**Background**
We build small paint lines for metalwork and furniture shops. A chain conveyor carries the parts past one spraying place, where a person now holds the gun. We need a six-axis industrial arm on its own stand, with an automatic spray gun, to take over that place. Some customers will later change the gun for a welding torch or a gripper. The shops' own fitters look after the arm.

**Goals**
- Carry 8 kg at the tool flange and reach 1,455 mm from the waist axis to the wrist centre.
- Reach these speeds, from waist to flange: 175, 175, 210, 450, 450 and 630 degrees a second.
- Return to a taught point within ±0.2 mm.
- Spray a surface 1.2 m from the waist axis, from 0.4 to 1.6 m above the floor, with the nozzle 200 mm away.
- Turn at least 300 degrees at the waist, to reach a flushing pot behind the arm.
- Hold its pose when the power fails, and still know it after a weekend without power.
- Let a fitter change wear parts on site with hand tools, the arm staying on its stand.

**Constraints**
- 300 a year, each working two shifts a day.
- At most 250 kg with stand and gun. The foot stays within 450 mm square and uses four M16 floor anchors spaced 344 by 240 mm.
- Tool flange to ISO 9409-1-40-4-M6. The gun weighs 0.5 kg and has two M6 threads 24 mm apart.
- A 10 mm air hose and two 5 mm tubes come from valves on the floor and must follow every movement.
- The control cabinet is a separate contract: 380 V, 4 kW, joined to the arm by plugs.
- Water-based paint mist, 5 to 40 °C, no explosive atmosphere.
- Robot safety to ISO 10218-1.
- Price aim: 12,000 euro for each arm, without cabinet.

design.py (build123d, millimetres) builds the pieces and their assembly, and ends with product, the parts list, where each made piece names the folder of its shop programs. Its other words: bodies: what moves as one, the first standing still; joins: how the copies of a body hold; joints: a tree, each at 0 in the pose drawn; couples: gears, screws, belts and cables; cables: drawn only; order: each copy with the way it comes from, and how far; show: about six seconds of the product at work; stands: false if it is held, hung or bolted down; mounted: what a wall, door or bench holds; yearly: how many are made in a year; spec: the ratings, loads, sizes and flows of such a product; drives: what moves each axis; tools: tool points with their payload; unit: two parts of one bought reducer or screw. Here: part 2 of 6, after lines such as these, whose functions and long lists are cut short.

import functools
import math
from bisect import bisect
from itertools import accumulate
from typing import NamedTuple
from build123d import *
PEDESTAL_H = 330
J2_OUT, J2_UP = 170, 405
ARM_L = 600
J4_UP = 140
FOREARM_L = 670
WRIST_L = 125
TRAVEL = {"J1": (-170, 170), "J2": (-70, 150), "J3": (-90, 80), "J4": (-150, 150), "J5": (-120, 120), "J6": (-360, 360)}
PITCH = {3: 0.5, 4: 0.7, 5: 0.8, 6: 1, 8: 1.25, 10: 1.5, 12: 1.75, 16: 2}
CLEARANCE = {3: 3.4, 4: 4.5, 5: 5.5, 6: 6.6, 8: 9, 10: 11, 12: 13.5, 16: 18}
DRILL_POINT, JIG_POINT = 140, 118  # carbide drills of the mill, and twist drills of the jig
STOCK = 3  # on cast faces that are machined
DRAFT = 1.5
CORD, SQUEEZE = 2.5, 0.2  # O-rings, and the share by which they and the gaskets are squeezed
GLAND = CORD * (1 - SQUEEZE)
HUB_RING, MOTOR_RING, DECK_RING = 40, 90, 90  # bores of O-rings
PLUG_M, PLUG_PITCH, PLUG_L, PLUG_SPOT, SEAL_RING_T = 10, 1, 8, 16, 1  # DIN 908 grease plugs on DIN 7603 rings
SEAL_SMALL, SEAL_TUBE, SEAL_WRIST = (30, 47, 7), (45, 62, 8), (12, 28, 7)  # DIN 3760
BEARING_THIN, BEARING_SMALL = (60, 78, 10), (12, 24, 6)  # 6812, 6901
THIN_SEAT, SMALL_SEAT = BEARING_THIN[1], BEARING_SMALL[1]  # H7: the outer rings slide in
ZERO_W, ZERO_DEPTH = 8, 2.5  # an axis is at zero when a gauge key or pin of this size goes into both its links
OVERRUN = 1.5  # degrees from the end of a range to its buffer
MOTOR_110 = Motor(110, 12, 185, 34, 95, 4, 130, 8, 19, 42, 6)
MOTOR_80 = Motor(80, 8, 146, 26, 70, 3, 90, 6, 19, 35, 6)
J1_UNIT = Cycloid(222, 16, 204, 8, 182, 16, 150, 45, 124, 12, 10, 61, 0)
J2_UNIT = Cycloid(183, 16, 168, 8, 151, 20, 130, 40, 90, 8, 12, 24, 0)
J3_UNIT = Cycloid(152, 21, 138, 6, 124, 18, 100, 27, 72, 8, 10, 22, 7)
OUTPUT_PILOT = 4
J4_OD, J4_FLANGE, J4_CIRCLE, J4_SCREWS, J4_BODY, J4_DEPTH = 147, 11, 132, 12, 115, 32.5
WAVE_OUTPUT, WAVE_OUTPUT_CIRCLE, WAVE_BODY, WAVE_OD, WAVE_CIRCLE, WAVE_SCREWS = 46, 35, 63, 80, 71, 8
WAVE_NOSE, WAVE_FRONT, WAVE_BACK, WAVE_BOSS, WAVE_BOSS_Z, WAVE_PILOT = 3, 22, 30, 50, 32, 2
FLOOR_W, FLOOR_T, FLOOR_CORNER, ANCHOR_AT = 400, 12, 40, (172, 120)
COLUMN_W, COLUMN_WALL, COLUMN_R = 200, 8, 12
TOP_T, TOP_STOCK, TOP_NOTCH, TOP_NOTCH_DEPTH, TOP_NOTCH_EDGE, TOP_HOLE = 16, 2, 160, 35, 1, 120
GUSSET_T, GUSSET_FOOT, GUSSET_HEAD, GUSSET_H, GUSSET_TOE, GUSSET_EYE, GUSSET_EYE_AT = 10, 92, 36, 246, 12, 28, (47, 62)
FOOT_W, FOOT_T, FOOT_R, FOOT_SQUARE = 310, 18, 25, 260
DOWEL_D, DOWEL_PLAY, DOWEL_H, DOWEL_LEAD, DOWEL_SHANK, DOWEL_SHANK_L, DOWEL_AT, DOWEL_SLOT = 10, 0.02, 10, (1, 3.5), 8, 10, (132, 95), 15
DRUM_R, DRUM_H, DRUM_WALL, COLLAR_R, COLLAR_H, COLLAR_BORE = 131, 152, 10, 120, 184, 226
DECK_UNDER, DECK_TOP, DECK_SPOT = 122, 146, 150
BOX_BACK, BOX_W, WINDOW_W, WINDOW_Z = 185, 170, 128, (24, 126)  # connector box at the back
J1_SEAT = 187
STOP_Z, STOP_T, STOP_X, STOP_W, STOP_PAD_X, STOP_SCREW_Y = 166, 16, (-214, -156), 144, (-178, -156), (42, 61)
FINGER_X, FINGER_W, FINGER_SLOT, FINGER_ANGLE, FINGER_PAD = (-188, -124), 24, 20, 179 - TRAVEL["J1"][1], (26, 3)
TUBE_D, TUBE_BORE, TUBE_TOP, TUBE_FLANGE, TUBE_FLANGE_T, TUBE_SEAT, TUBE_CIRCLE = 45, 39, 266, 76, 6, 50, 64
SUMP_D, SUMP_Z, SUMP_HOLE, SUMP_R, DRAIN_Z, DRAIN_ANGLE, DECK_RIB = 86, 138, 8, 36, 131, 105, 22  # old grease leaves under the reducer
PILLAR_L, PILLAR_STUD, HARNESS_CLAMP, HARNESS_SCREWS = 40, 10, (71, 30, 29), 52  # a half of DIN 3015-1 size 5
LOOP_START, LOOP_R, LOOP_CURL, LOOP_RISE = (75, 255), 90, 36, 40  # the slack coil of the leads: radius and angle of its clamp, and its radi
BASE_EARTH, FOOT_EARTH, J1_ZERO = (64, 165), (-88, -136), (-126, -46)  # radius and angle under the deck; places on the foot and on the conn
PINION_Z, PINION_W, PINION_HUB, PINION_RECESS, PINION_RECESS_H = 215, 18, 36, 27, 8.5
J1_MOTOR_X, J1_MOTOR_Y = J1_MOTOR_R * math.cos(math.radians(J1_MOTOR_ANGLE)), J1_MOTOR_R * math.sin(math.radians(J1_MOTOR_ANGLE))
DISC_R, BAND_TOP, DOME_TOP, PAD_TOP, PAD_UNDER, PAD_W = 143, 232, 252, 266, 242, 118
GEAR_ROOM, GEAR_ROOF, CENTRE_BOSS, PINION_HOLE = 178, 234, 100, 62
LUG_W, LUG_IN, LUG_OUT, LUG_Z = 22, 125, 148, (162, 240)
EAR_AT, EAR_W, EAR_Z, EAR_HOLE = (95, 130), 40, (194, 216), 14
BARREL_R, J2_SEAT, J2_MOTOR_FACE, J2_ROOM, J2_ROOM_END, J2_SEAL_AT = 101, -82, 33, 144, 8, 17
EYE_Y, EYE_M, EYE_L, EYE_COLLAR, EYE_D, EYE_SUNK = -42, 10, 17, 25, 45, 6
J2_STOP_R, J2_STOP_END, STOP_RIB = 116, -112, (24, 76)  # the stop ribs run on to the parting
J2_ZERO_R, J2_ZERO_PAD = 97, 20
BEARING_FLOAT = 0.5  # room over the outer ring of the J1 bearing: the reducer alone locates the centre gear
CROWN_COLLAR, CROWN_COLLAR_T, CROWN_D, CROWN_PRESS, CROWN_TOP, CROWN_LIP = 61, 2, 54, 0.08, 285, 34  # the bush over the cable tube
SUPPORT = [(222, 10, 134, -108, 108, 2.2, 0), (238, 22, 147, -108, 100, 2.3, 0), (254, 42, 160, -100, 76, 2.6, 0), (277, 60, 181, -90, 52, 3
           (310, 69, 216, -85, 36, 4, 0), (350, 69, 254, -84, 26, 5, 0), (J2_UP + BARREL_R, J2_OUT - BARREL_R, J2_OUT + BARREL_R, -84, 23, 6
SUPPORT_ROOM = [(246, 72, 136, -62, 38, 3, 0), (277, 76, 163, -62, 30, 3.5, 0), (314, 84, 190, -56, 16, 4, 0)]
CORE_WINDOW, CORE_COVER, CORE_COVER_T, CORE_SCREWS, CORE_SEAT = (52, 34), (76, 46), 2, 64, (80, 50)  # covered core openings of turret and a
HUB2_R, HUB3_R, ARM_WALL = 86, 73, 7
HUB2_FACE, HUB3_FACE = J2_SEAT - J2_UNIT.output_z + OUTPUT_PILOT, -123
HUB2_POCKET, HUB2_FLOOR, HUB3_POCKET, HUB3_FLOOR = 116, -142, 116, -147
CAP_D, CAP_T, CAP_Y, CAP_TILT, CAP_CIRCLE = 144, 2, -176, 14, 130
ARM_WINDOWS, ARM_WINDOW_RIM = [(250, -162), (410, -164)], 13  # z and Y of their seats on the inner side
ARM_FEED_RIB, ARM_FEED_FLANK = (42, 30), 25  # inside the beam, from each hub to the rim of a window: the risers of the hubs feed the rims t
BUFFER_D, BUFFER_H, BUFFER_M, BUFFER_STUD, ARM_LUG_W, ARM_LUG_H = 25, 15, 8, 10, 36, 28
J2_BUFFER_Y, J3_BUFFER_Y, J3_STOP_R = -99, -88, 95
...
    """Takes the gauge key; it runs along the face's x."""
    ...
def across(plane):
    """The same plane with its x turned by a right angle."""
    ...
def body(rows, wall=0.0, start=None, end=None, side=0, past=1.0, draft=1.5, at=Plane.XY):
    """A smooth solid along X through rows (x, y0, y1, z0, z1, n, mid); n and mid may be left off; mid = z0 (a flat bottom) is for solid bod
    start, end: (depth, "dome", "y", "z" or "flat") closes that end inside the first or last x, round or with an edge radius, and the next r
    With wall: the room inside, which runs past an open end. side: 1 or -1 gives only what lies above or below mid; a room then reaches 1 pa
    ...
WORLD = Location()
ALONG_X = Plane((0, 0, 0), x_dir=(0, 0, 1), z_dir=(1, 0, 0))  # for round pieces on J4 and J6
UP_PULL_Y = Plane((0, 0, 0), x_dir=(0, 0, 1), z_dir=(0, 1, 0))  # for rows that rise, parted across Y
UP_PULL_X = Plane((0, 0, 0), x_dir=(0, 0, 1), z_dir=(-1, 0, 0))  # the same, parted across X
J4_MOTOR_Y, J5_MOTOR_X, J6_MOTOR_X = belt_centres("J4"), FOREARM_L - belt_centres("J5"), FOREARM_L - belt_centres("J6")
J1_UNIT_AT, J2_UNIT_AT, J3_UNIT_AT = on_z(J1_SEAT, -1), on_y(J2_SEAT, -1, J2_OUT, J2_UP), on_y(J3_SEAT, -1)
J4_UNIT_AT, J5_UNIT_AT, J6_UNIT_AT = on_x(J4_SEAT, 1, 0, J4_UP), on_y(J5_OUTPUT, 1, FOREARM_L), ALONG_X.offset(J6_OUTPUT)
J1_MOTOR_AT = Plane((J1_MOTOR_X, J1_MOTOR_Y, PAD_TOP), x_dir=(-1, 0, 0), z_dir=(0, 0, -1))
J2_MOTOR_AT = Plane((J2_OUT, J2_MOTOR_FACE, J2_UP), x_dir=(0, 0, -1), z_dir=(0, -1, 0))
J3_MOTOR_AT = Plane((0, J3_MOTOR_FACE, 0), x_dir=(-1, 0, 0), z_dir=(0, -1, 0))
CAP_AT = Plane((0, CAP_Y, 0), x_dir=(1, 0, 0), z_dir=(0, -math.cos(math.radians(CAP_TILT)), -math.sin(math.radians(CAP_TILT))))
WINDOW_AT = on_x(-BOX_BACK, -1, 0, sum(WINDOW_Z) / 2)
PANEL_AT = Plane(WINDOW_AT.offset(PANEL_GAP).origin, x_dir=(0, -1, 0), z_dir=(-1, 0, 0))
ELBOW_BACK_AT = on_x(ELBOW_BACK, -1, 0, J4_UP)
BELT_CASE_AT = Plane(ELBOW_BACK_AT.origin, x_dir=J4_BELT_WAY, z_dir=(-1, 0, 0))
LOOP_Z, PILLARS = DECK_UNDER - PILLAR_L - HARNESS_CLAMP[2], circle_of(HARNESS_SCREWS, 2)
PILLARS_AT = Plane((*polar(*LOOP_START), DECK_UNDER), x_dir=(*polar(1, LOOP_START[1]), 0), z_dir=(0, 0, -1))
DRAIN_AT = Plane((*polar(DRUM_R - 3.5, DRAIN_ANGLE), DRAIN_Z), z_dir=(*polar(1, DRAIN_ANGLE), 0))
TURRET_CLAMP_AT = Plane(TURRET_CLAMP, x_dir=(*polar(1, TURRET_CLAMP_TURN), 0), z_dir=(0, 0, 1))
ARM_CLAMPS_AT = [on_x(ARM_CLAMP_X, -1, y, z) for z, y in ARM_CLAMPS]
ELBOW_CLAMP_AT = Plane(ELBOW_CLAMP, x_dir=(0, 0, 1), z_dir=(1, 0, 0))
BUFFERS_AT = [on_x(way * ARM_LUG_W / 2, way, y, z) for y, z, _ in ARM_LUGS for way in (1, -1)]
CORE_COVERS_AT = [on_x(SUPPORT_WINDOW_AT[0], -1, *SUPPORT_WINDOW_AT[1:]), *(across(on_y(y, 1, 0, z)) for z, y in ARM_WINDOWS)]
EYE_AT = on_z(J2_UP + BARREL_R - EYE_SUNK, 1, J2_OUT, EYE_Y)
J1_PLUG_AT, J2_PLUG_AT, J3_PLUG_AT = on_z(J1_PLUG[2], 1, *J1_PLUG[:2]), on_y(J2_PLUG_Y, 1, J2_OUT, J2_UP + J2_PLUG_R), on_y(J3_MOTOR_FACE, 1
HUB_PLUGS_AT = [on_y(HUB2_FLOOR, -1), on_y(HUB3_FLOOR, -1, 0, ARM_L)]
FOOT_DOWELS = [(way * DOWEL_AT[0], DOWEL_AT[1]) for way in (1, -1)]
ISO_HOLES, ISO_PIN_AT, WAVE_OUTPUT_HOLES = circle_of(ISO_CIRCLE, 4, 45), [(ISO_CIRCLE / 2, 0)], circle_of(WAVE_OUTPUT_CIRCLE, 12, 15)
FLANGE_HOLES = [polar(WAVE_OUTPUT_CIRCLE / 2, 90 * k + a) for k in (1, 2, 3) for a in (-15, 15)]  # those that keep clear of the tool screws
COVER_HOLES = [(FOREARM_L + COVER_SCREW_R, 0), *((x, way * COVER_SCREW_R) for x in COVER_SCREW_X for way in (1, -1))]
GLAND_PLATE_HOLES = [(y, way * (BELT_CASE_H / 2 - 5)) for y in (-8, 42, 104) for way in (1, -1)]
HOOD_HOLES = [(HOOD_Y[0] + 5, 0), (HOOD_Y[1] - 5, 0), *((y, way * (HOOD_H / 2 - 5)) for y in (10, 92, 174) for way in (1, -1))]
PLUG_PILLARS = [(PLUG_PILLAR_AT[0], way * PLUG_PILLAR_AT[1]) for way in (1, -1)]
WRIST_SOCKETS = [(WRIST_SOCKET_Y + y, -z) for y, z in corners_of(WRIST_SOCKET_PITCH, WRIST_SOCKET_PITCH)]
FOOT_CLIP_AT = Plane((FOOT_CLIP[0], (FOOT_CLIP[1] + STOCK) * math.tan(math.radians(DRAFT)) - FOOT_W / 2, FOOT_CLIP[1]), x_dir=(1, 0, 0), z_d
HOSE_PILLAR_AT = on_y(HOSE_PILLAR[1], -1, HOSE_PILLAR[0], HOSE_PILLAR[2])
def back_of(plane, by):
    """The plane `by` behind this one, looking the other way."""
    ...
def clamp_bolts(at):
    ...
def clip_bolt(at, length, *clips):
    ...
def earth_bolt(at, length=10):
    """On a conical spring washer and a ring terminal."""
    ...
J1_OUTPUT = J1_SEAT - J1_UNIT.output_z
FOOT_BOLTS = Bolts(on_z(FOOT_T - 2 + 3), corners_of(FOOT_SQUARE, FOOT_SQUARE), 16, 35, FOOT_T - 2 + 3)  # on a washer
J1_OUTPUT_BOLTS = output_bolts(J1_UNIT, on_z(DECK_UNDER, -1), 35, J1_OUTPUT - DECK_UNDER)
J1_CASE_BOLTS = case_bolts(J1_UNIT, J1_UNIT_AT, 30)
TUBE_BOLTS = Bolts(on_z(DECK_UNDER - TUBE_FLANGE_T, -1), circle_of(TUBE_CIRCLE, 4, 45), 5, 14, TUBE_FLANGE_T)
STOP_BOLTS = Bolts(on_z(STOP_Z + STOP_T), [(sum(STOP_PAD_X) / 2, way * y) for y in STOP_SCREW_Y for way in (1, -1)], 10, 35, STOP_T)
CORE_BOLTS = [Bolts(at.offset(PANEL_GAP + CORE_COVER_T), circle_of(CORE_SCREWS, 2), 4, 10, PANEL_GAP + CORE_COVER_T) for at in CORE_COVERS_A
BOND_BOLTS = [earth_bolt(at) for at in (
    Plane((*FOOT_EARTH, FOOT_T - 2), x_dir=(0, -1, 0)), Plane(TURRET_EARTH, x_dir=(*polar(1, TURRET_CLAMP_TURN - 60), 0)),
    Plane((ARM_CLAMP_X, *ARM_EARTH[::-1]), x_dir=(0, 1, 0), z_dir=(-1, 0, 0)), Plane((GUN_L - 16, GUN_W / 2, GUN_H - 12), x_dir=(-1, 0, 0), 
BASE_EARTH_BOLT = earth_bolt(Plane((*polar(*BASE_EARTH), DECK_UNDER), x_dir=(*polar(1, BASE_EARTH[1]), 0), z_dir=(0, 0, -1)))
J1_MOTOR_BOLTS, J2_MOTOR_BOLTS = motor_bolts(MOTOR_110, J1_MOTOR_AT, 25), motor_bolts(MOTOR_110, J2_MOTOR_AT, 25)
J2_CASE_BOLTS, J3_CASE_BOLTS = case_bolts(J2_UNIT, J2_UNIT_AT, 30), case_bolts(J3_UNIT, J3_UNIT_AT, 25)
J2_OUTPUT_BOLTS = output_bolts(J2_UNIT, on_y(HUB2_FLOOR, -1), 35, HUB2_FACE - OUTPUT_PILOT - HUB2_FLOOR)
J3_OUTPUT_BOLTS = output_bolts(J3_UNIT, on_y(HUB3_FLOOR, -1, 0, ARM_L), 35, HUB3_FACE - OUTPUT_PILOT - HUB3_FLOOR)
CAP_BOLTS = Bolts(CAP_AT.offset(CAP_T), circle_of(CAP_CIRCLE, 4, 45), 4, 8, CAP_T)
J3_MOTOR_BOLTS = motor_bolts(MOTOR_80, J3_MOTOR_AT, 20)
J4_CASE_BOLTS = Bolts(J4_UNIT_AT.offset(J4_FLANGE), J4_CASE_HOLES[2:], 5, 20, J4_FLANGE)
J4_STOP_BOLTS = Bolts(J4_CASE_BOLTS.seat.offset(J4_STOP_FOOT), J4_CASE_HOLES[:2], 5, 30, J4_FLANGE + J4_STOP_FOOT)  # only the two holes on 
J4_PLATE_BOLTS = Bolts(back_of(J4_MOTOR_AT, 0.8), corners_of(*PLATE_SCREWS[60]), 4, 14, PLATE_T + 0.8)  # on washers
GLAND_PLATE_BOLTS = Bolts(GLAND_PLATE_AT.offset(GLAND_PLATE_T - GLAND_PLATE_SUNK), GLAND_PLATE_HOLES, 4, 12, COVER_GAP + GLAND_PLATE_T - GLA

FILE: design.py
TRUNNION_BOLTS = Bolts(on_y(TRUNNION_END), circle_of(TRUNNION_CIRCLE, 6), 4, 30, TRUNNION_END - WRIST_W)
J6_CASE_BOLTS = Bolts(J6_UNIT_AT.offset(-WAVE_FRONT), circle_of(WAVE_CIRCLE, WAVE_SCREWS, 180 / WAVE_SCREWS), 4, 35, J6_OUTPUT - WAVE_FRONT - NOSE_X)  # astride the grease port and the side faces
FLANGE_BOLTS = Bolts(ALONG_X.offset(WRIST_L - FLANGE_SUNK), FLANGE_HOLES, 4, 14, WRIST_L - FLANGE_SUNK - J6_OUTPUT)
CROSS_GEAR_BOLT, J6_GEAR_BOLT = (Bolts(back_of(p, 1.5 - SHAFT_ENDS[0]), CENTRE, 4, 10, 1.5) for p in (on_y(0), ALONG_X))
GENERATOR_BOLT = J6_GEAR_BOLT._replace(seat=ALONG_X.offset(SHAFT_ENDS[1] + J6_GEAR_BOLT.grip))  # draws the wave generator of J6 against the shoulder of its shaft
COVER_BOLTS = [Bolts(on_y(way * (BODY_W + COVER_GAP + COVER_SEAT), way), COVER_HOLES, 4, 16, COVER_GAP + COVER_SEAT) for way in (-1, 1)]
BRACKET_BOLTS = Bolts(ALONG_X.offset(WRIST_L + BRACKET_T - BRACKET_SUNK), ISO_HOLES, ISO_M, 12, BRACKET_T - BRACKET_SUNK)
GUN_BOLTS = Bolts(back_of(ALONG_X, -WRIST_L), [(z, 0) for z in POST_AT], 6, 30, BRACKET_T + POST_L)
CLAMP_BOLTS = [clamp_bolts(at) for at in (TURRET_CLAMP_AT, *ARM_CLAMPS_AT, ELBOW_CLAMP_AT)]
CLAMP_CAP_BOLTS = Bolts(on_z(CLAMP_H + CLAMP_EAR_T), circle_of(CLAMP_SCREWS, 2), 4, 14, CLAMP_EAR_T)  # in the frame of the clamp
CAP_CLIP_BOLTS = [clip_bolt(on_z(CLAMP_TOP), 8, HOSE_CLIP), clip_bolt(on_z(CLAMP_TOP), 10, HOSE_CLIP, BOND_CLIP)]  # for one clip, and for two
FOOT_CLIP_BOLT, PILLAR_CLIP_BOLT = clip_bolt(FOOT_CLIP_AT, 12, WAIST_CLIP), clip_bolt(HOSE_PILLAR_AT.offset(HOSE_PILLAR_L), 12, WAIST_CLIP)
GUN_CLIP_BOLT = clip_bolt(on_z(BRACKET_T, 1, *GUN_CLIP), 8, BOND_CLIP)  # in the frame of the bracket

# On the connector plate, whose inner face is z = 0
SOCKETS = [(way * SOCKET_AT[0], SOCKET_AT[1]) for way in (-1, 1)]
PANEL_HOLES = [*corners_of(*PANEL_SCREWS), *circle_of(PANEL_SCREWS[1], 2, 90)]
PANEL_BOLTS = Bolts(PANEL_AT.offset(PANEL_T), PANEL_HOLES, 4, 14, PANEL_T + PANEL_GAP)
SOCKET_BOLTS = Bolts(on_z(PANEL_T + 3), [(x + a, y + b) for x, y in SOCKETS for a, b in corners_of(SOCKET_SCREWS, SOCKET_SCREWS)], 3, 8, 3)
LEAD_AT = (BOARD_LEADS[0] - 2, BOARD_AT - BOARD_LEADS[1] + 2)
STANDOFFS = [(x, BOARD_AT + y) for x, y in corners_of(*BOARD_HOLES)]
BOARD_BOLTS = Bolts(on_z(-STANDOFF_L - BOARD_T, -1), [(x, -y) for x, y in STANDOFFS], 3, 6, BOARD_T)
HOLDER_BOLTS = Bolts(on_z(PANEL_T + 1.5), [(x, BOARD_AT + CELL_PITCH / 2 * math.copysign(1, x)) for x in (-HOLDER_SCREWS / 2, HOLDER_SCREWS / 2)], 3, 6, 1.5)
LID_BOLTS = Bolts(on_z(PANEL_T + COVER_GAP + LID_EAR_T), [(x, BOARD_AT) for x in (-LID_SCREWS / 2, LID_SCREWS / 2)], 4, 8, COVER_GAP + LID_EAR_T)
EARTH_BOLT = earth_bolt(Plane((0, 2, 0), x_dir=(0, -1, 0), z_dir=(0, 0, -1)), 8)


# ---------------------------------------------------------------- pedestal
def make_floor_plate():
    with BuildPart() as plate:
        with BuildSketch() as outline:
            Rectangle(FLOOR_W, FLOOR_W)
            chamfer(outline.vertices(), FLOOR_CORNER)
            with Locations(*corners_of(2 * ANCHOR_AT[0], 2 * ANCHOR_AT[1])):
                Circle(CLEARANCE[16] / 2, mode=Mode.SUBTRACT)  # for M16 anchors
        extrude(amount=FLOOR_T)
    return plate.part


COLUMN_L = PEDESTAL_H - FLOOR_T - TOP_T


def make_column():
    with BuildPart() as column:
        with BuildSketch():
            RectangleRounded(COLUMN_W, COLUMN_W, COLUMN_R)
            RectangleRounded(COLUMN_W - 2 * COLUMN_WALL, COLUMN_W - 2 * COLUMN_WALL, COLUMN_R - COLUMN_WALL, mode=Mode.SUBTRACT)
        extrude(amount=COLUMN_L)
    return column.part


def make_gusset():
    with BuildPart() as gusset:
        with BuildSketch() as outline:
            Polygon((0, 0), (GUSSET_FOOT, 0), (GUSSET_FOOT, GUSSET_TOE), (GUSSET_HEAD, GUSSET_H), (0, GUSSET_H), align=None)
            fillet(outline.vertices().group_by(Axis.Y)[-1].sort_by(Axis.X)[-1], GUSSET_T)
            with Locations(GUSSET_EYE_AT):
                Circle(GUSSET_EYE / 2, mode=Mode.SUBTRACT)
        extrude(amount=GUSSET_T)
    return gusset.part


TOP_PLATE_CUTS = [Holes("foot screws", on_z(TOP_T), FOOT_BOLTS.at, 16, TOP_T + 4, "tap", PITCH[16]), Holes("dowels, reamed to their floor", on_z(TOP_T), FOOT_DOWELS, DOWEL_SHANK, DOWEL_SHANK_L + 2)]
TOP_PLATE_FACE = Flat("seat of the base", on_z(TOP_T), FOOT_W + 20, FOOT_W + 20, above=TOP_STOCK + 0.5)


def top_plate_blank():
    with BuildPart() as plate:
        with BuildSketch() as outline:
            RectangleRounded(FOOT_W, FOOT_W, FOOT_R)
            with PolarLocations(FOOT_W / 2, 4):
                RectangleRounded(2 * TOP_NOTCH_DEPTH, TOP_NOTCH, FOOT_R, mode=Mode.SUBTRACT)
            fillet([v for v in outline.vertices() if abs(abs(v.X) + abs(v.Y) - (FOOT_W + TOP_NOTCH) / 2) < 0.1], TOP_NOTCH_EDGE)
            Circle(TOP_HOLE / 2, mode=Mode.SUBTRACT)  # vents the column
        extrude(amount=TOP_T + TOP_STOCK)
    return plate.part


def make_top_plate():
    with BuildPart() as plate:
        add(top_plate_blank())
        machine(TOP_PLATE_FACE, *TOP_PLATE_CUTS)
    return plate.part


# ---------------------------------------------------------------- base
def blend(piece, r=3):
    """Rounds the creases that the last feature has left."""
    fillet(piece.edges(Select.NEW), r)


def lean(height):
    return height * math.tan(math.radians(DRAFT))


@functools.cache
def base_outside():
    top, lip = DRUM_R - lean(DRUM_H), COLLAR_BORE / 2 - STOCK
    with BuildPart() as base:
        pad(on_z(-STOCK), FOOT_W, FOOT_W, FOOT_R, FOOT_T + STOCK, DRAFT)
        fillet(base.edges().group_by(Axis.Z)[-1], 3)
        with BuildSketch(Plane.XZ) as drum:
            Polygon((0, 0), (DRUM_R + 12, 0), (DRUM_R + 12, FOOT_T), (DRUM_R, FOOT_T), (top, DRUM_H), (COLLAR_R, DRUM_H), (COLLAR_R - 1, COLLAR_H + STOCK),
                    (lip, COLLAR_H + STOCK), (lip - 1.5, DECK_TOP + STOCK), (0, DECK_TOP + STOCK), align=None)
            fillet([v for v in drum.vertices() if abs(v.X - DRUM_R) < 0.1], 10)
            fillet([v for v in drum.vertices() if abs(v.Y - DRUM_H) < 0.1 or abs(v.X - lip + 1.5) < 0.1], 3)
        revolve(axis=Axis.Z)
        with BuildPart(mode=Mode.PRIVATE) as box:
            depth = BOX_BACK + 1.8 + lean(DRUM_H) - DRUM_R / 2
            pad(on_z(-STOCK, 1, -(DRUM_R + depth) / 2), depth, BOX_W + 2 * lean(DRUM_H), 14, DRUM_H + STOCK - 0.5, DRAFT)
            fillet(box.edges().group_by(Axis.Z)[-1], 5)
            rod(Plane.XY, 2 * COLLAR_R - 4, -STOCK - 1, COLLAR_H, mode=Mode.SUBTRACT)
        add(box.part)
        blend(base, 4)
        pad(on_z(DRUM_H - 2, 1, sum(STOP_PAD_X) / 2), STOP_PAD_X[1] - STOP_PAD_X[0], STOP_W, 6, STOP_Z + STOCK - DRUM_H + 2, DRAFT)
        blend(base)
    return base.part


@functools.cache
def base_room():
    r, roof = DRUM_R - DRUM_WALL, DECK_UNDER + 10
    with BuildPart() as room:
        with BuildSketch(Plane.XZ) as bell:
            Polygon((0, -20), (r, -20), (r - lean(roof), roof), (DECK_SPOT / 2 + 12, roof), (DECK_SPOT / 2 - 2, DECK_UNDER - STOCK), (TUBE_SEAT / 2 - STOCK, DECK_UNDER - STOCK),
                    (TUBE_SEAT / 2 - STOCK, COLLAR_H), (0, COLLAR_H), align=None)
            fillet([v for v in bell.vertices() if abs(v.Y - roof) < 0.1], 8)
        revolve(axis=Axis.Z)
        pad(WINDOW_AT.offset(20), WINDOW_W, WINDOW_Z[1] - WINDOW_Z[0], 12, -(BOX_BACK + 20 - 92))
        for angle in (DRAIN_ANGLE, LOOP_START[1]):  # ribs under the deck, for the drain and the harness clamp
            pad(Plane((*polar(DECK_SPOT / 2 - 5, angle), DECK_UNDER - 2 + DECK_RIB / 2), x_dir=(0, 0, 1), z_dir=(*polar(1, angle), 0)), DECK_RIB, DECK_RIB, 4, r, mode=Mode.SUBTRACT)
    return room.part


def grease_port(face, depth, above=STOCK + 3):
    return [Bore("plug seat", face, [(PLUG_SPOT, 0)], above=above), Holes("grease plug", face, CENTRE, PLUG_M, depth, "tap", PLUG_PITCH)]


def bond_seat(bolt, above):
    return [Bore("seat of the bonding lead", bolt.seat.offset(-bolt.grip), [(2 * TERMINAL_L + 2, 0)], above=above), bolt.tapped("bonding lead")]


BASE_CUTS = {
    "foot": [Flat("foot", on_z(0, -1, -20), FOOT_W + 60, FOOT_W + 20),
             Holes("foot screws", on_z(0, -1), FOOT_BOLTS.at, CLEARANCE[16], FOOT_T + 1), Holes("first dowel", on_z(0, -1, *FOOT_DOWELS[0]), CENTRE, DOWEL_D, DOWEL_H + 2, "ream"),
             Flat("slot for the second dowel", on_z(DOWEL_H + 2, -1, *FOOT_DOWELS[1]), DOWEL_SLOT, DOWEL_D, DOWEL_D / 2 - 0.5, DOWEL_H + 2 + STOCK)],
    "inside": [Bore("deck underside, seat of the cable tube", on_z(DECK_UNDER, -1), [(DECK_SPOT + 2 * STOCK, 0), (TUBE_SEAT, J1_OUTPUT - DECK_UNDER + STOCK + 5)], lead=0.8),
               J1_OUTPUT_BOLTS.clear("J1 output screws")._replace(depth=DECK_TOP + STOCK - DECK_UNDER), TUBE_BOLTS.tapped("cable tube"),
               Bore("seat of the outer pillar", PILLARS_AT, [(16, 0)], PILLARS[:1]), BASE_EARTH_BOLT.tapped("earth screw")],
    "deck": [Bore("collar, deck and pilot of J1", on_z(COLLAR_H), [(2 * COLLAR_R + 4, 0), (COLLAR_BORE, COLLAR_H - DECK_TOP), (J1_UNIT.output, COLLAR_H - J1_OUTPUT),
                                                                   (DECK_RING + 2 * CORD, COLLAR_H - J1_OUTPUT + GLAND), (SUMP_D, COLLAR_H - SUMP_Z)], lead=0.8),
             Bore("washer seats", on_z(FOOT_T - 2), [(34, 0)], FOOT_BOLTS.at, 4), *bond_seat(BOND_BOLTS[0], 4),
             Flat("seat of the stop", on_z(STOP_Z, 1, sum(STOP_PAD_X) / 2), 32, STOP_W + 16, 11), STOP_BOLTS.tapped("stop"), Holes("zero hole of J1", on_z(DRUM_H), [J1_ZERO], ZERO_W, 12, "ream")],
    "back": [Flat("connector face", on_x(-BOX_BACK, -1, 0, DRUM_H / 2), BOX_W + 30, DRUM_H + 30, above=STOCK + 6), PANEL_BOLTS.tapped("connector plate")],
    "jig": [Holes("harness pillars", PILLARS_AT, PILLARS, 6, PILLAR_STUD + 2, "tap", PITCH[6]), Holes("sump", on_z(SUMP_Z), [polar(SUMP_R, DRAIN_ANGLE)], SUMP_HOLE, SUMP_Z - DRAIN_Z),
            grease_port(DRAIN_AT, PLUG_L + 4)[1], Holes("drain", DRAIN_AT, CENTRE, PLUG_M - PLUG_PITCH, DRUM_R - SUMP_R + 1, point=JIG_POINT), FOOT_CLIP_BOLT.tapped("hose clip")]}


def cast_piece(outside, room, cuts):
    with BuildPart() as piece:
        add(outside)
        add(room, mode=Mode.SUBTRACT)
        for side in cuts.values():
            machine(*side)
    return piece.part


def make_base():
    return cast_piece(base_outside(), base_room(), BASE_CUTS)


def finger_flank(x):
    """Half the width of the finger where its pad lies flat on the lug."""
    angle = math.radians(FINGER_ANGLE)
    return -x * math.tan(angle) - (LUG_W / 2 + FINGER_PAD[1]) / math.cos(angle)


def j1_stop_blank():
    (back, front), (root, tip) = STOP_X, FINGER_X
    knee = tip - (FINGER_W / 2 - finger_flank(tip)) / math.tan(math.radians(FINGER_ANGLE))
    with BuildPart() as stop:
        with BuildSketch() as outline:
            with Locations(((back + front) / 2, 0)):
                RectangleRounded(front - back, STOP_W, 6)
            with Locations(*((tip, way * (FINGER_W + FINGER_SLOT) / 2) for way in (1, -1))):
                SlotOverall(2 * (tip - root), FINGER_SLOT, mode=Mode.SUBTRACT)
            with Locations((knee, 0)):
                Rectangle(tip - knee, FINGER_W + FINGER_SLOT, align=(Align.MIN, Align.CENTER), mode=Mode.SUBTRACT)
            Polygon((knee, -FINGER_W / 2), (tip, -finger_flank(tip)), (tip, finger_flank(tip)), (knee, FINGER_W / 2), align=None)
            fillet([v for v in outline.vertices() if v.X > front - 0.1 and abs(v.Y) < STOP_SCREW_Y[0]], 1)
        extrude(amount=STOP_T)
    return stop.part


STOP_CUTS = [Holes("screws", on_z(STOP_T), STOP_BOLTS.at, CLEARANCE[STOP_BOLTS.m], STOP_T + 0.5)]


def make_j1_stop():
    with BuildPart() as stop:
        add(j1_stop_blank())
        machine(*STOP_CUTS)
    return stop.part


def make_j1_stop_buffer():
    with BuildPart() as buffer:
        pad(Plane.XY, FINGER_PAD[0], STOP_T, 1, FINGER_PAD[1])
    return buffer.part


# ---------------------------------------------------------------- turret
def stop_ribs(axis, r, angles, end):
    """Two ribs along Y on a barrel, square to the buffers of a lug that swings between two angles; these count forward from straight up."""
    for way, angle in zip((-1, 1), sorted(angles)):
        root = on_y(0, -1, way * (ARM_LUG_W / 2 + BUFFER_H + STOP_RIB[0] / 2), r + BUFFER_D / 2 + 2.5 - STOP_RIB[1] / 2)
        pad(Plane(axis * Rot(0, angle + way * OVERRUN, 0) * root.location), *(side + 2 * lean(-end) for side in STOP_RIB), 6, -end, DRAFT)


def cone(plane, d, height):
    """A drafted round boss that rises from the parting."""
    revolved(plane, [(0, 0), (d / 2 + lean(height), 0), (d / 2, height), (0, height)])


def roofed(plane, d, low, high):
    """A round boss whose axis lies in the parting and whose x is the pull: its end rises to a ridge, for draft."""
    with BuildPart(mode=Mode.PRIVATE) as boss:
        with BuildSketch(Plane(plane.origin, x_dir=plane.x_dir, z_dir=-plane.y_dir)):
            Polygon((-d, low), (d, low), (d, high - lean(d / 2)), (0, high + lean(d / 2)), (-d, high - lean(d / 2)), align=None)
        extrude(amount=d, both=True)
        rod(plane, d, low - 1, high + d, mode=Mode.INTERSECT)
    add(boss.part)

@functools.cache
def turret_outside():
    seat_r = J1_UNIT.od / 2 + 6
    with BuildPart() as turret:
        with BuildSketch(Plane.XZ) as disc:
            Polygon((0, J1_SEAT - STOCK), (seat_r - 3, J1_SEAT - STOCK), (seat_r + 1, J1_SEAT + 0.5), (DISC_R, J1_SEAT + 2.5), (DISC_R, BAND_TOP), (DISC_R - 45, DOME_TOP - 6),
                    (CENTRE_BOSS / 2, DOME_TOP), (CENTRE_BOSS / 2 - 4, PAD_TOP - 3), (0, PAD_TOP - 1), align=None)
            fillet([v for v in disc.vertices() if v.X > DISC_R - 1 or 1 < v.X and v.Y > DOME_TOP - 7], 4)
        revolve(axis=Axis.Z)
        add(body(SUPPORT, end=(BARREL_R, "z"), at=UP_PULL_Y))
        blend(turret)
        cone(on_y(-30, -1, J2_OUT, J2_UP), J2_UNIT.od + 1, STOCK - J2_SEAT - 30)
        pad(on_y(0, 1, J2_OUT, J2_UP), MOTOR_110.frame + 8, MOTOR_110.frame + 8, 12, J2_MOTOR_FACE + STOCK, DRAFT)
        blend(turret)
        with BuildSketch(on_y(J1_MOTOR_Y - PAD_W / 2, 1, J1_MOTOR_X, (PAD_UNDER + PAD_TOP + STOCK) / 2)) as motor_pad:
            Rectangle(PAD_W + 2 * lean(PAD_W), PAD_TOP + STOCK - PAD_UNDER + 2 * lean(PAD_W))
            chamfer(motor_pad.vertices(), 4)
        extrude(amount=PAD_W, taper=DRAFT)
        revolved(on_z(0, 1, J1_MOTOR_X, J1_MOTOR_Y), [(0, J1_SEAT + 9), (PINION_HOLE / 2 + 5, J1_SEAT + 12), (PINION_HOLE / 2 + 10, J1_SEAT + 20), (PINION_HOLE / 2 + 12, PAD_UNDER + 6), (0, PAD_UNDER + 6)])
        pad(on_y(0, 1, (LUG_IN + LUG_OUT) / 2, sum(LUG_Z) / 2), LUG_OUT - LUG_IN, LUG_Z[1] - LUG_Z[0], 4, LUG_W / 2, DRAFT, both=True)
        for way in (1, -1):  # lashing ears
            pad(on_y(way * 60, way, way * EAR_AT[0], sum(EAR_Z) / 2), EAR_W + 4, EAR_Z[1] - EAR_Z[0] + 3, 7, EAR_AT[1] + EAR_W / 2 - 60, DRAFT)
            blend(turret)
        pad(CORE_COVERS_AT[0], *CORE_SEAT, 8, -40)
        pad(on_y(-30, -1, J2_OUT, J2_UP + J2_ZERO_R + 1.5 - J2_ZERO_PAD / 2), J2_ZERO_PAD, J2_ZERO_PAD, 4, -30 - J2_SEAT, DRAFT)
        stop_ribs(Pos(J2_OUT, 0, J2_UP), J2_STOP_R, TRAVEL["J2"], J2_STOP_END)
        rod(J2_UNIT_AT, J2_UNIT.od + 4, STOCK + 0.5, 60, mode=Mode.SUBTRACT)
    return turret.part


@functools.cache
def turret_room():
    r1, r2, seal = GEAR_ROOM / 2 - STOCK, J2_ROOM / 2, SEAL_SMALL[1] / 2 - 8
    with BuildPart() as room:
        revolved(Plane.XY, [(0, J1_SEAT - 20), (r1, J1_SEAT - 20), (r1, GEAR_ROOF - STOCK), (TUBE_D / 2 - 1, GEAR_ROOF - STOCK), (TUBE_D / 2 - 1, PAD_TOP + 20), (0, PAD_TOP + 20)])
        revolved(on_y(0, 1, J2_OUT, J2_UP), [(0, J2_SEAT - 20), (r2, J2_SEAT - 20), (r2, J2_ROOM_END - 4), (r2 - 4, J2_ROOM_END), (seal, J2_ROOM_END), (seal, J2_MOTOR_FACE + 20), (0, J2_MOTOR_FACE + 20)])
        add(body(SUPPORT_ROOM, start=(10, "flat"), end=(10, "flat"), at=UP_PULL_Y))
        pad(CORE_COVERS_AT[0].offset(10), *CORE_WINDOW, 12, -60)
        rod(EYE_AT, EYE_COLLAR, -EYE_L - 15, 0, mode=Mode.SUBTRACT)  # keeps the thread of the eye blind
    return room.part


def motor_seat(motor, at, spot, inner, gap=1):
    return Bore("motor seat", back_of(at, 0), [(spot, 0), (motor.pilot, motor.pilot_h + gap), *inner], lead=0.8)


J1_BEARING_Z, J1_SEAL_Z = GEAR_ROOF, GEAR_ROOF + BEARING_THIN[2] + 4
CROWN_Z = J1_SEAL_Z + SEAL_TUBE[2]
J1_ZERO_AT = on_z(J1_SEAT + 4, -1, *J1_ZERO)
TURRET_CUTS = {
    "underside": [Bore("seats of the J1 reducer, bearing, seal and bush", J1_UNIT_AT,
                       [(J1_UNIT.od + 14, 0), (J1_UNIT.spigot, J1_UNIT.spigot_l + 1), (GEAR_ROOM, GEAR_ROOF - J1_SEAT), (THIN_SEAT, J1_BEARING_Z + BEARING_THIN[2] + BEARING_FLOAT - J1_SEAT),
                        (BEARING_THIN[1] - 6, J1_SEAL_Z - 1 - J1_SEAT), (SEAL_TUBE[1], CROWN_Z + CROWN_COLLAR_T - J1_SEAT), (CROWN_D, PAD_TOP + 6 - J1_SEAT)], lead=0.8),
                  J1_CASE_BOLTS.tapped("J1 case screws"), Bore("zero hole of J1", J1_ZERO_AT, [(12, 0)]), Holes("zero hole of J1", J1_ZERO_AT, CENTRE, ZERO_W, BAND_TOP - J1_SEAT + 2, "ream")],
    "top": [Flat("J1 motor pad", on_z(PAD_TOP, 1, J1_MOTOR_X - 3, J1_MOTOR_Y + 2), PAD_W + 18, PAD_W + 16, above=STOCK + 9),
            motor_seat(MOTOR_110, J1_MOTOR_AT, MOTOR_110.pilot + 6, [(PINION_HOLE, PAD_TOP - PINION_Z + 2)], GLAND), J1_MOTOR_BOLTS.tapped("J1 motor"),
            *grease_port(J1_PLUG_AT, 15, 8), *bond_seat(BOND_BOLTS[1], 10), Bore("clamp seat", TURRET_CLAMP_AT, [(CLAMP_L + 8, 0)], above=11), CLAMP_BOLTS[0].tapped("conduit clamp"),
            Bore("eye seat", EYE_AT, [(EYE_COLLAR + 1, 0)]), Holes("eye bolt", EYE_AT, CENTRE, EYE_M, EYE_L + 2.5, "tap", PITCH[EYE_M]),
            zero_slot("J2", across(on_z(J2_UP + J2_ZERO_R, 1, J2_OUT, J2_SEAT + 4)), 28)],
    "arm side": [Bore("seat of the J2 reducer", J2_UNIT_AT, [(J2_UNIT.od + 8, 0), (J2_UNIT.spigot, J2_UNIT.spigot_l + 1)], above=J2_SEAT - J2_STOP_END + 3, lead=0.8), J2_CASE_BOLTS.tapped("J2 case screws"),
                 Bore("seat of the hose pillar", HOSE_PILLAR_AT, [(16, 0)]), Holes("hose pillar", HOSE_PILLAR_AT, CENTRE, 6, PILLAR_STUD + 2, "tap", PITCH[6])],
    "motor side": [motor_seat(MOTOR_110, J2_MOTOR_AT, MOTOR_110.circle + 32, [(SEAL_SMALL[1], J2_MOTOR_FACE - J2_SEAL_AT), (SEAL_SMALL[0] + 6, J2_MOTOR_FACE - J2_ROOM_END + 1)]),
                   J2_MOTOR_BOLTS.tapped("J2 motor"), *grease_port(J2_PLUG_AT, 14, 17)],
    "jig": [CORE_BOLTS[0].tapped("core cover")]}
TURRET_CUTS["underside"].append(Holes("lashing ears", on_z(EAR_Z[0] - 2, -1), [(way * EAR_AT[0], -way * EAR_AT[1]) for way in (1, -1)], EAR_HOLE, EAR_Z[1] - EAR_Z[0] + 5))


def make_turret():
    return cast_piece(turret_outside(), turret_room(), TURRET_CUTS)


def core_cover_outline():
    with BuildSketch(mode=Mode.PRIVATE) as outline:
        RectangleRounded(*CORE_COVER, 8)
        with Locations(*CORE_BOLTS[0].at):
            Circle(CLEARANCE[4] / 2, mode=Mode.SUBTRACT)
    return outline.sketch


def make_core_cover():
    with BuildPart() as cover:
        extrude(core_cover_outline(), amount=CORE_COVER_T)
    return cover.part


def make_core_cover_gasket():
    with BuildPart() as gasket:
        with BuildSketch():
            add(core_cover_outline())
            RectangleRounded(*CORE_WINDOW, 12, mode=Mode.SUBTRACT)
        extrude(amount=GASKET_T)
    return gasket.part


# ---------------------------------------------------------------- upper arm
@functools.cache
def arm_outside():
    with BuildPart() as arm:
        add(body(ARM, start=(HUB2_R, "y"), end=(HUB3_R, "y"), at=UP_PULL_X))
        roofed(on_y(0), 2 * HUB2_R - 12, HUB2_FLOOR, HUB2_FACE + STOCK - 1)
        roofed(on_y(0, 1, 0, ARM_L), 2 * HUB3_R - 10, HUB3_FLOOR, HUB3_FACE + STOCK - 1)
        with BuildSketch(Plane(CAP_AT.origin, x_dir=CAP_AT.x_dir, z_dir=-CAP_AT.y_dir)):  # the end of the hub leans as the cap does
            half = HUB2_R + 20
            Polygon((-half, STOCK + 2 - lean(half)), (0, STOCK + 2), (half, STOCK + 2 - lean(half)), (half, 40), (-half, 40), align=None)
        extrude(amount=half, mode=Mode.SUBTRACT)
        roofed(CAP_AT, CAP_D + 6, -22, STOCK - 1)
        for y, z, gusset in ARM_LUGS:
            root, tip, side = -165, y + BUFFER_D / 2 + 1, math.copysign(ARM_LUG_H / 2, gusset)
            with BuildSketch(on_x(0)) as lug:
                Polygon((root, z - side), (tip, z - side), (tip, z + side), (root, z + side + gusset), align=None)
                fillet(lug.vertices(), 6)
            extrude(amount=ARM_LUG_W / 2, taper=DRAFT, both=True)
            blend(arm, 4)
        for (z, y), d in (*((at, CLAMP_SEAT) for at in ARM_CLAMPS), (ARM_EARTH, EARTH_BOSS)):
            cone(on_x(-48, -1, y, z), d, 2 - ARM_CLAMP_X - 48)
            blend(arm)
    return arm.part


@functools.cache
def arm_room():
    beam = [(84, *ARM[3][1:]), *ARM[4:7], (465, -213, -157, -53, 53, 3.4, 0), (526, *ARM[7][1:])]  # follows the skin, for an even wall
    with BuildPart() as room:
        add(body(beam, ARM_WALL, start=(46, "dome"), end=(36, "dome"), at=UP_PULL_X))
        for at, hub in zip(CORE_COVERS_AT[1:], (0, ARM_L)):
            with BuildSketch(on_z(at.origin.Z, 1, 0, at.origin.Y - ARM_WINDOW_RIM)):
                Trapezoid(*ARM_FEED_RIB, 90 - ARM_FEED_FLANK, rotation=180, align=(Align.CENTER, Align.MAX))
            extrude(amount=hub - at.origin.Z, mode=Mode.SUBTRACT)
            pad(at.offset(-ARM_WINDOW_RIM), *(side + 2 * ARM_WALL for side in CORE_SEAT), 14, 30, mode=Mode.SUBTRACT)
            pad(at.offset(-ARM_WINDOW_RIM - 8), *CORE_WINDOW, 12, 55)
        for z, d, floor in ((0, HUB2_POCKET, HUB2_FLOOR), (ARM_L, HUB3_POCKET, HUB3_FLOOR)):
            revolved(on_y(floor - STOCK, -1, 0, z), [(0, 0), (d / 2 - 5, 0), (d / 2 - 1, 4), (d / 2 + 0.5, 70), (0, 70)])
    return room.part


HUB_RING_SEAT = HUB_RING + 2 * CORD, OUTPUT_PILOT + GLAND  # an O-ring keeps the grease in the bore of the reducer
ARM_CUTS = {
    "inner side": [Bore("seat on the J2 output", on_y(HUB2_FACE), [(2 * HUB2_R - 8, 0), (J2_UNIT.output, OUTPUT_PILOT), HUB_RING_SEAT], lead=0.8),
                   Bore("seat on the J3 output", on_y(HUB3_FACE, 1, 0, ARM_L), [(2 * HUB3_R - 6, 0), (J3_UNIT.output, OUTPUT_PILOT), HUB_RING_SEAT], lead=0.8),
                   *(Flat("seat of a core cover", at, *CORE_SEAT, 8, 12) for at in CORE_COVERS_AT[1:]), *(b.tapped("core cover") for b in CORE_BOLTS[1:]),
                   zero_slot("J2", across(on_y(J2_BUFFER_Y + BUFFER_D / 2 + 1, 1, 0, J2_STOP_R)), ARM_LUG_H + 12)],
    "outer side": [Bore("floor for the J2 screws", J2_OUTPUT_BOLTS.seat, [(HUB2_POCKET - 4, 0)]), J2_OUTPUT_BOLTS.clear("J2 output screws"),
                   Bore("floor for the J3 screws", J3_OUTPUT_BOLTS.seat, [(HUB3_POCKET - 20, 0)]), J3_OUTPUT_BOLTS.clear("J3 output screws")],
    "jig": [*(grease_port(at, J3_OUTPUT_BOLTS.grip + 1)[1] for at in HUB_PLUGS_AT), *(Holes("buffers", at, CENTRE, BUFFER_M, ARM_LUG_W + 3, "tap", PITCH[BUFFER_M]) for at in BUFFERS_AT[1::2])],
    "cap": [Bore("seat of the shoulder cap", CAP_AT, [(CAP_D + 10, 0)], above=25), Flat("end of the hub", CAP_AT.shift_origin(CAP_AT.from_local_coords((0, -HUB2_R / 2 - 10))), 2 * HUB2_R + 24, HUB2_R + 20, above=25),
            CAP_BOLTS.tapped("shoulder cap")],
    "back": [*(Bore("clamp seat", at, [(CLAMP_SEAT + 6, 0)]) for at in ARM_CLAMPS_AT), *(b.tapped("conduit clamp", through=14) for b in CLAMP_BOLTS[1:3]),
             Bore("seat of the bonding lead", BOND_BOLTS[2].seat.offset(-BOND_BOLTS[2].grip), [(EARTH_BOSS + 14, 0)]), BOND_BOLTS[2].tapped("bonding lead", through=14),
             zero_slot("J3", on_x(2 - HUB3_R, -1, HUB3_FACE - 9, ARM_L), 30)]}


def make_upper_arm():
    return cast_piece(arm_outside(), arm_room(), ARM_CUTS)


def make_shoulder_cap():
    with BuildPart() as cap:
        with BuildSketch():
            Circle(CAP_D / 2)
            with Locations(*CAP_BOLTS.at):
                Circle(CLEARANCE[CAP_BOLTS.m] / 2, mode=Mode.SUBTRACT)
        extrude(amount=CAP_T)
    return cap.part


# ---------------------------------------------------------------- elbow
def belt_case_outline(inset=0.0, span=BELT_CASE_Y, height=BELT_CASE_H):
    """The back of the elbow, across Y: round about J4, squarer about its motor."""
    half = height / 2 - inset
    with BuildSketch(mode=Mode.PRIVATE) as outline:
        with Locations((span[0] + inset, 0)):
            Rectangle(span[1] - span[0] - 2 * inset, 2 * half, align=(Align.MIN, Align.CENTER))
        fillet(outline.vertices().group_by(Axis.X)[-1], max(28 - inset, 6))
        fillet(outline.vertices().group_by(Axis.X)[0], half - 6)
    return outline.sketch


@functools.cache
def elbow_outside():
    with BuildPart() as elbow:
        add(body(ELBOW, start=(ELBOW_R, "z"), end=(ROLL_R, "y"), at=UP_PULL_Y))
        cone(on_y(0, -1), J3_UNIT.od - 2, STOCK - J3_SEAT)
        cone(on_y(0), 2 * J3_PLUG_R + 18, J3_MOTOR_FACE + STOCK)
        start, full = J4_BOSS_X
        revolved(on_x(0, 1, 0, J4_UP), [(0, start), (ROLL_R - 3, start), (J4_OD / 2, full), (0, full)])
        roofed(on_x(0, 1, 0, J4_UP), J4_OD, full, J4_SEAT + STOCK - 1)
        with BuildPart(mode=Mode.PRIVATE) as case:
            slope = lean(BELT_CASE_Y[1])
            middle = on_y(0, 1, (ELBOW_BACK + BELT_CASE_FRONT) / 2 - 1, J4_UP - BELT_CASE_DROP / 2)
            pad(middle, BELT_CASE_FRONT - ELBOW_BACK + 2 + 2 * slope, BELT_CASE_H + BELT_CASE_DROP + 2 * slope, 4, BELT_CASE_Y[1] + 9, DRAFT, both=True)
            with BuildSketch(ELBOW_BACK_AT.offset(10)):
                add(belt_case_outline(-3), rotation=BELT_TILT)
                Rectangle(BELT_CASE_Y[1] - 35, BELT_CASE_H, align=Align.MIN)  # its underside runs level, to draw from the sand
            extrude(amount=ELBOW_BACK - BELT_CASE_FRONT - 20, mode=Mode.INTERSECT)
        add(case.part)
        pad(on_y(0, 1, TOP_PAD_X, J4_UP + TOP_PAD_Z + STOCK - 14), TOP_PAD[0], 28, 4, TOP_PAD[1] / 2, DRAFT, both=True)
        stop_ribs(WORLD, J3_STOP_R, [180 - end for end in TRAVEL["J3"]], J3_SEAT)
        pad(on_y(-60, -1, 0, ELBOW_BLOCK_TOP - ELBOW_BLOCK / 2), ELBOW_BLOCK, ELBOW_BLOCK, 4, -60 - J3_SEAT, DRAFT)
        for z, y in ELBOW_RIBS:
            pad(on_y(-60, -1, ELBOW_RIB_X, z), *ELBOW_RIB, 4, -60 - y, 2 * DRAFT)
    return elbow.part


@functools.cache
def elbow_room():
    r, seal = J3_ROOM / 2, SEAL_SMALL[1] / 2 - 8
    with BuildPart() as room:
        revolved(on_y(0), [(0, J3_SEAT - 20), (r, J3_SEAT - 20), (r, J3_ROOM_END - 4), (r - 4, J3_ROOM_END), (seal, J3_ROOM_END), (seal, J3_MOTOR_FACE + 20), (0, J3_MOTOR_FACE + 20)])
        r, mouth = J4_BODY / 2 - STOCK, J4_MOUTH / 2
        revolved(on_x(0, 1, 0, J4_UP), [(0, ELBOW_BACK - 20), (mouth, ELBOW_BACK - 20), (mouth, J4_ROOM_X - 6), (r, J4_ROOM_X + 6), (r, J4_SEAT + 20), (0, J4_SEAT + 20)])
        with BuildSketch(BELT_CASE_AT.offset(20)):
            RectangleRounded(J4_MOTOR_Y + PLATE_SLIDE + BELT_ROOM_H / 2, BELT_ROOM_H, 12, align=(Align.MIN, Align.CENTER))  # clears the tips of the motor's screws
            screw = J4_MOTOR_Y - PLATE_SCREWS[60][0] / 2
            Polygon((0, -BELT_ROOM_FLARE / 2), (screw, -BELT_ROOM_H / 2), (screw, BELT_ROOM_H / 2), (0, BELT_ROOM_FLARE / 2), align=None)
        extrude(amount=ELBOW_BACK - J4_ROOM_END - 20)
        with BuildPart(mode=Mode.PRIVATE) as pocket:
            with Locations(ELBOW_POCKET_AT):
                Box(*ELBOW_POCKET)
            fillet(pocket.edges(), ELBOW_POCKET_R)
        add(pocket.part)
    return room.part


ELBOW_CUTS = {
    "arm side": [Bore("seat of the J3 reducer", J3_UNIT_AT, [(J3_UNIT.od + 6, 0), (J3_UNIT.spigot, J3_UNIT.spigot_l + 1)], lead=0.8), J3_CASE_BOLTS.tapped("J3 case screws")],
    "motor side": [motor_seat(MOTOR_80, J3_MOTOR_AT, 2 * J3_PLUG_R + 22, [(SEAL_SMALL[1], J3_MOTOR_FACE - J3_SEAL_AT), (SEAL_SMALL[0] + 6, J3_MOTOR_FACE - J3_ROOM_END + 1)])._replace(above=16),
                   J3_MOTOR_BOLTS.tapped("J3 motor"), grease_port(J3_PLUG_AT, 24)[1]],
    "front": [Bore("seat of the J4 reducer", J4_UNIT_AT, [(J4_OD + 4, 0), (J4_BODY, J4_DEPTH + 3)], above=12, lead=0.8), J4_CASE_BOLTS.tapped("J4 case screws"), J4_STOP_BOLTS.tapped("J4 stop screws"),
              Flat("clamp seat", ELBOW_CLAMP_AT, CLAMP_L + 12, CLAMP_W + 2, 6, 10), CLAMP_BOLTS[3].tapped("conduit clamp")],
    "back": [Flat("face for the motor plate and gland plate", on_x(ELBOW_BACK, -1, sum(BELT_CASE_Y) / 2, J4_UP + 4), BELT_CASE_Y[1] - BELT_CASE_Y[0] + 24, BELT_CASE_H + 28),
             Flat("lower corner of that face", on_x(ELBOW_BACK, -1, BELT_CASE_Y[1] - 46, J4_UP - BELT_CASE_H / 2 - 8), 116, 2 * BELT_CASE_DROP, above=10),
             J4_PLATE_BOLTS.tapped("motor plate"), GLAND_PLATE_BOLTS.tapped("gland plate"), zero_slot("J3", on_x(3 - ELBOW_R, -1, J3_SEAT + 20), 30)],
    "top": [Flat("equipment pad", on_z(J4_UP + TOP_PAD_Z, 1, TOP_PAD_X), TOP_PAD[0] + 20, TOP_PAD[1] + 20),
            Holes("equipment", on_z(J4_UP + TOP_PAD_Z, 1, TOP_PAD_X), corners_of(*TOP_PAD_HOLES), 5, 8, "tap", PITCH[5]),
            zero_slot("J4", on_z(J4_UP + TOP_PAD_Z, 1, J4_SEAT - 4))]}  # the key of J4 bridges the flange of the reducer


def make_elbow_housing():
    return cast_piece(elbow_outside(), elbow_room(), ELBOW_CUTS)


def hood_outline(inset=0.0):
    return belt_case_outline(inset, HOOD_Y, HOOD_H)


def hood_top(inset=0.0):
    lean_in = HOOD_RIM + HOOD_LEAN
    return belt_case_outline(lean_in + inset, (HOOD_TOP_Y[0] - lean_in, HOOD_TOP_Y[1] + lean_in), HOOD_H)


def gland_plate_blank():
    """It lies against the elbow on z = 0."""
    with BuildPart() as plate:
        with BuildSketch():
            add(hood_outline())
            Circle(BELT_WINDOW / 2, mode=Mode.SUBTRACT)
            with Locations((sum(MOTOR_WINDOW_Y) / 2, 0)):
                RectangleRounded(MOTOR_WINDOW_Y[1] - MOTOR_WINDOW_Y[0], MOTOR_WINDOW_H, 6, mode=Mode.SUBTRACT)
            with Locations(CONDUIT_GLAND):
                Circle(GLAND_D / 2 + 0.15, mode=Mode.SUBTRACT)
        extrude(amount=GLAND_PLATE_T)
    return plate.part


def plate_threads(name, at, m, pitch=None):
    pitch = pitch or PITCH[m]
    return Holes(name, on_z(GLAND_PLATE_T), at, m, GLAND_PLATE_T + 2 * pitch, "tap", pitch)


GLAND_PLATE_CUTS = [Bore("seat of the locknut", on_z(GLAND_WALL), [(GLAND_SEAT, 0)], [CONDUIT_GLAND]), Bore("screw heads", on_z(GLAND_PLATE_T - GLAND_PLATE_SUNK), [(8, 0)], GLAND_PLATE_HOLES),
                    Holes("plate screws", on_z(GLAND_PLATE_T - GLAND_PLATE_SUNK), GLAND_PLATE_HOLES, CLEARANCE[4], GLAND_PLATE_T - GLAND_PLATE_SUNK + 0.5),
                    plate_threads("motor cover", HOOD_HOLES, 4), plate_threads("pillars", PLUG_PILLARS, 5),
                    *(plate_threads("gland of a J3 lead", [at], gland.m, GLAND_PITCH) for at, gland in zip(J3_GLANDS, LEAD_GLANDS))]


def make_gland_plate():
    with BuildPart() as plate:
        add(gland_plate_blank())
        machine(*GLAND_PLATE_CUTS)
    return plate.part


def rim_gasket(outline, holes):
    with BuildPart() as gasket:
        with BuildSketch():
            add(outline())
            add(outline(HOOD_RIM + 1), mode=Mode.SUBTRACT)
            with Locations(*holes):
                Circle(CLEARANCE[4] / 2, mode=Mode.SUBTRACT)
        extrude(amount=COVER_GASKET_T)
    return gasket.part


def make_gland_plate_gasket():
    return rim_gasket(belt_case_outline, GLAND_PLATE_HOLES)


def make_plug_plate():
    (tail, foot), (narrow, wide) = PLUG_PLATE_Y, (h / 2 for h in PLUG_PLATE_H)
    with BuildPart() as plate:
        with BuildSketch() as outline:
            Polygon((tail, -narrow), (PLUG_PILLAR_AT[0], -wide), (foot, -wide), (foot, wide), (PLUG_PILLAR_AT[0], wide), (tail, narrow), align=None)
            fillet(outline.vertices().group_by(Axis.X)[0], 12)
            fillet(outline.vertices().group_by(Axis.X)[-1], 4)
            for d, at in ((COUPLING_M + 0.2, WRIST_SOCKETS), (CLEARANCE[5], PLUG_PILLARS)):
                with Locations(*at):
                    Circle(d / 2, mode=Mode.SUBTRACT)
        extrude(amount=PLUG_PLATE_T)
    return plate.part


@functools.cache
def hood_outside():
    """The cover of the J4 motor, its belt and the plugs. Its rim is z = 0."""
    with BuildPart() as hood:
        extrude(Plane.XY.offset(-STOCK) * hood_outline(), amount=HOOD_FLANGE_T + STOCK, taper=DRAFT)
        loft([Plane.XY * hood_outline(HOOD_RIM), Plane.XY.offset(HOOD_DEPTH) * hood_top()])
        fillet(hood.edges().group_by(Axis.Z)[-1], 9)
    return hood.part


@functools.cache
def hood_room():
    with BuildPart() as room:
        loft([Plane.XY.offset(-STOCK - 1) * hood_outline(HOOD_RIM + HOOD_WALL), Plane.XY.offset(HOOD_DEPTH - HOOD_WALL) * hood_top(HOOD_WALL)])
        fillet(room.edges().group_by(Axis.Z)[-1], 5)
    return room.part


HOOD_CUTS = {"rim": [Flat("rim", on_z(0, -1, sum(HOOD_Y) / 2), HOOD_Y[1] - HOOD_Y[0] + 20, HOOD_H + 20), Holes("screws", on_z(0, -1), HOOD_HOLES, CLEARANCE[4], HOOD_FLANGE_T + 0.5)]}


def make_motor_cover():
    return cast_piece(hood_outside(), hood_room(), HOOD_CUTS)


def make_motor_cover_gasket():
    return rim_gasket(hood_outline, HOOD_HOLES)


# ---------------------------------------------------------------- forearm
def side_outline(inset=0.0, tail=0.0):
    """The forearm from the side, round about J5."""
    half = BODY_H - inset
    with BuildSketch(mode=Mode.PRIVATE) as outline:
        with BuildLine():
            Polyline((FOREARM_L, half), (BODY_X + tail, half), (BODY_X + tail, -half), (FOREARM_L, -half))
            ThreePointArc((FOREARM_L, -half), (FOREARM_L + half, 0), (FOREARM_L, half))
        make_face()
        fillet(outline.vertices().group_by(Axis.X)[0], BODY_CORNER - inset / 2)
    return outline.sketch

@functools.cache
def forearm_outside():
    r = ROOT_D / 2
    with BuildPart() as forearm:
        roofed(back_of(ALONG_X, -ROOT_X), ROOT_D, -2, STOCK - 1)
        revolved(ALONG_X, [(0, ROOT_X), (r, ROOT_X), (r, ROOT_X + ROOT_T + 2), (NECK_R + 4, NECK_X[0] - 10), (NECK_R, NECK_X[0]), (NECK_R, NECK_X[1] + 10), (0, NECK_X[1] + 10)])
        add(body(BELL, draft=0))
        blend(forearm, 10)
        extrude(on_y(0, -1) * side_outline(), amount=BODY_W + STOCK, both=True)
        blend(forearm, 4)
        pad(on_z(BODY_H + 1, -1, (TOP_PANEL[0] + TOP_PANEL[1]) / 2), TOP_PANEL[1] - TOP_PANEL[0], 2 * TOP_PANEL[2], 12, 1 + PANEL_DEPTH, 45, mode=Mode.SUBTRACT)
    return forearm.part
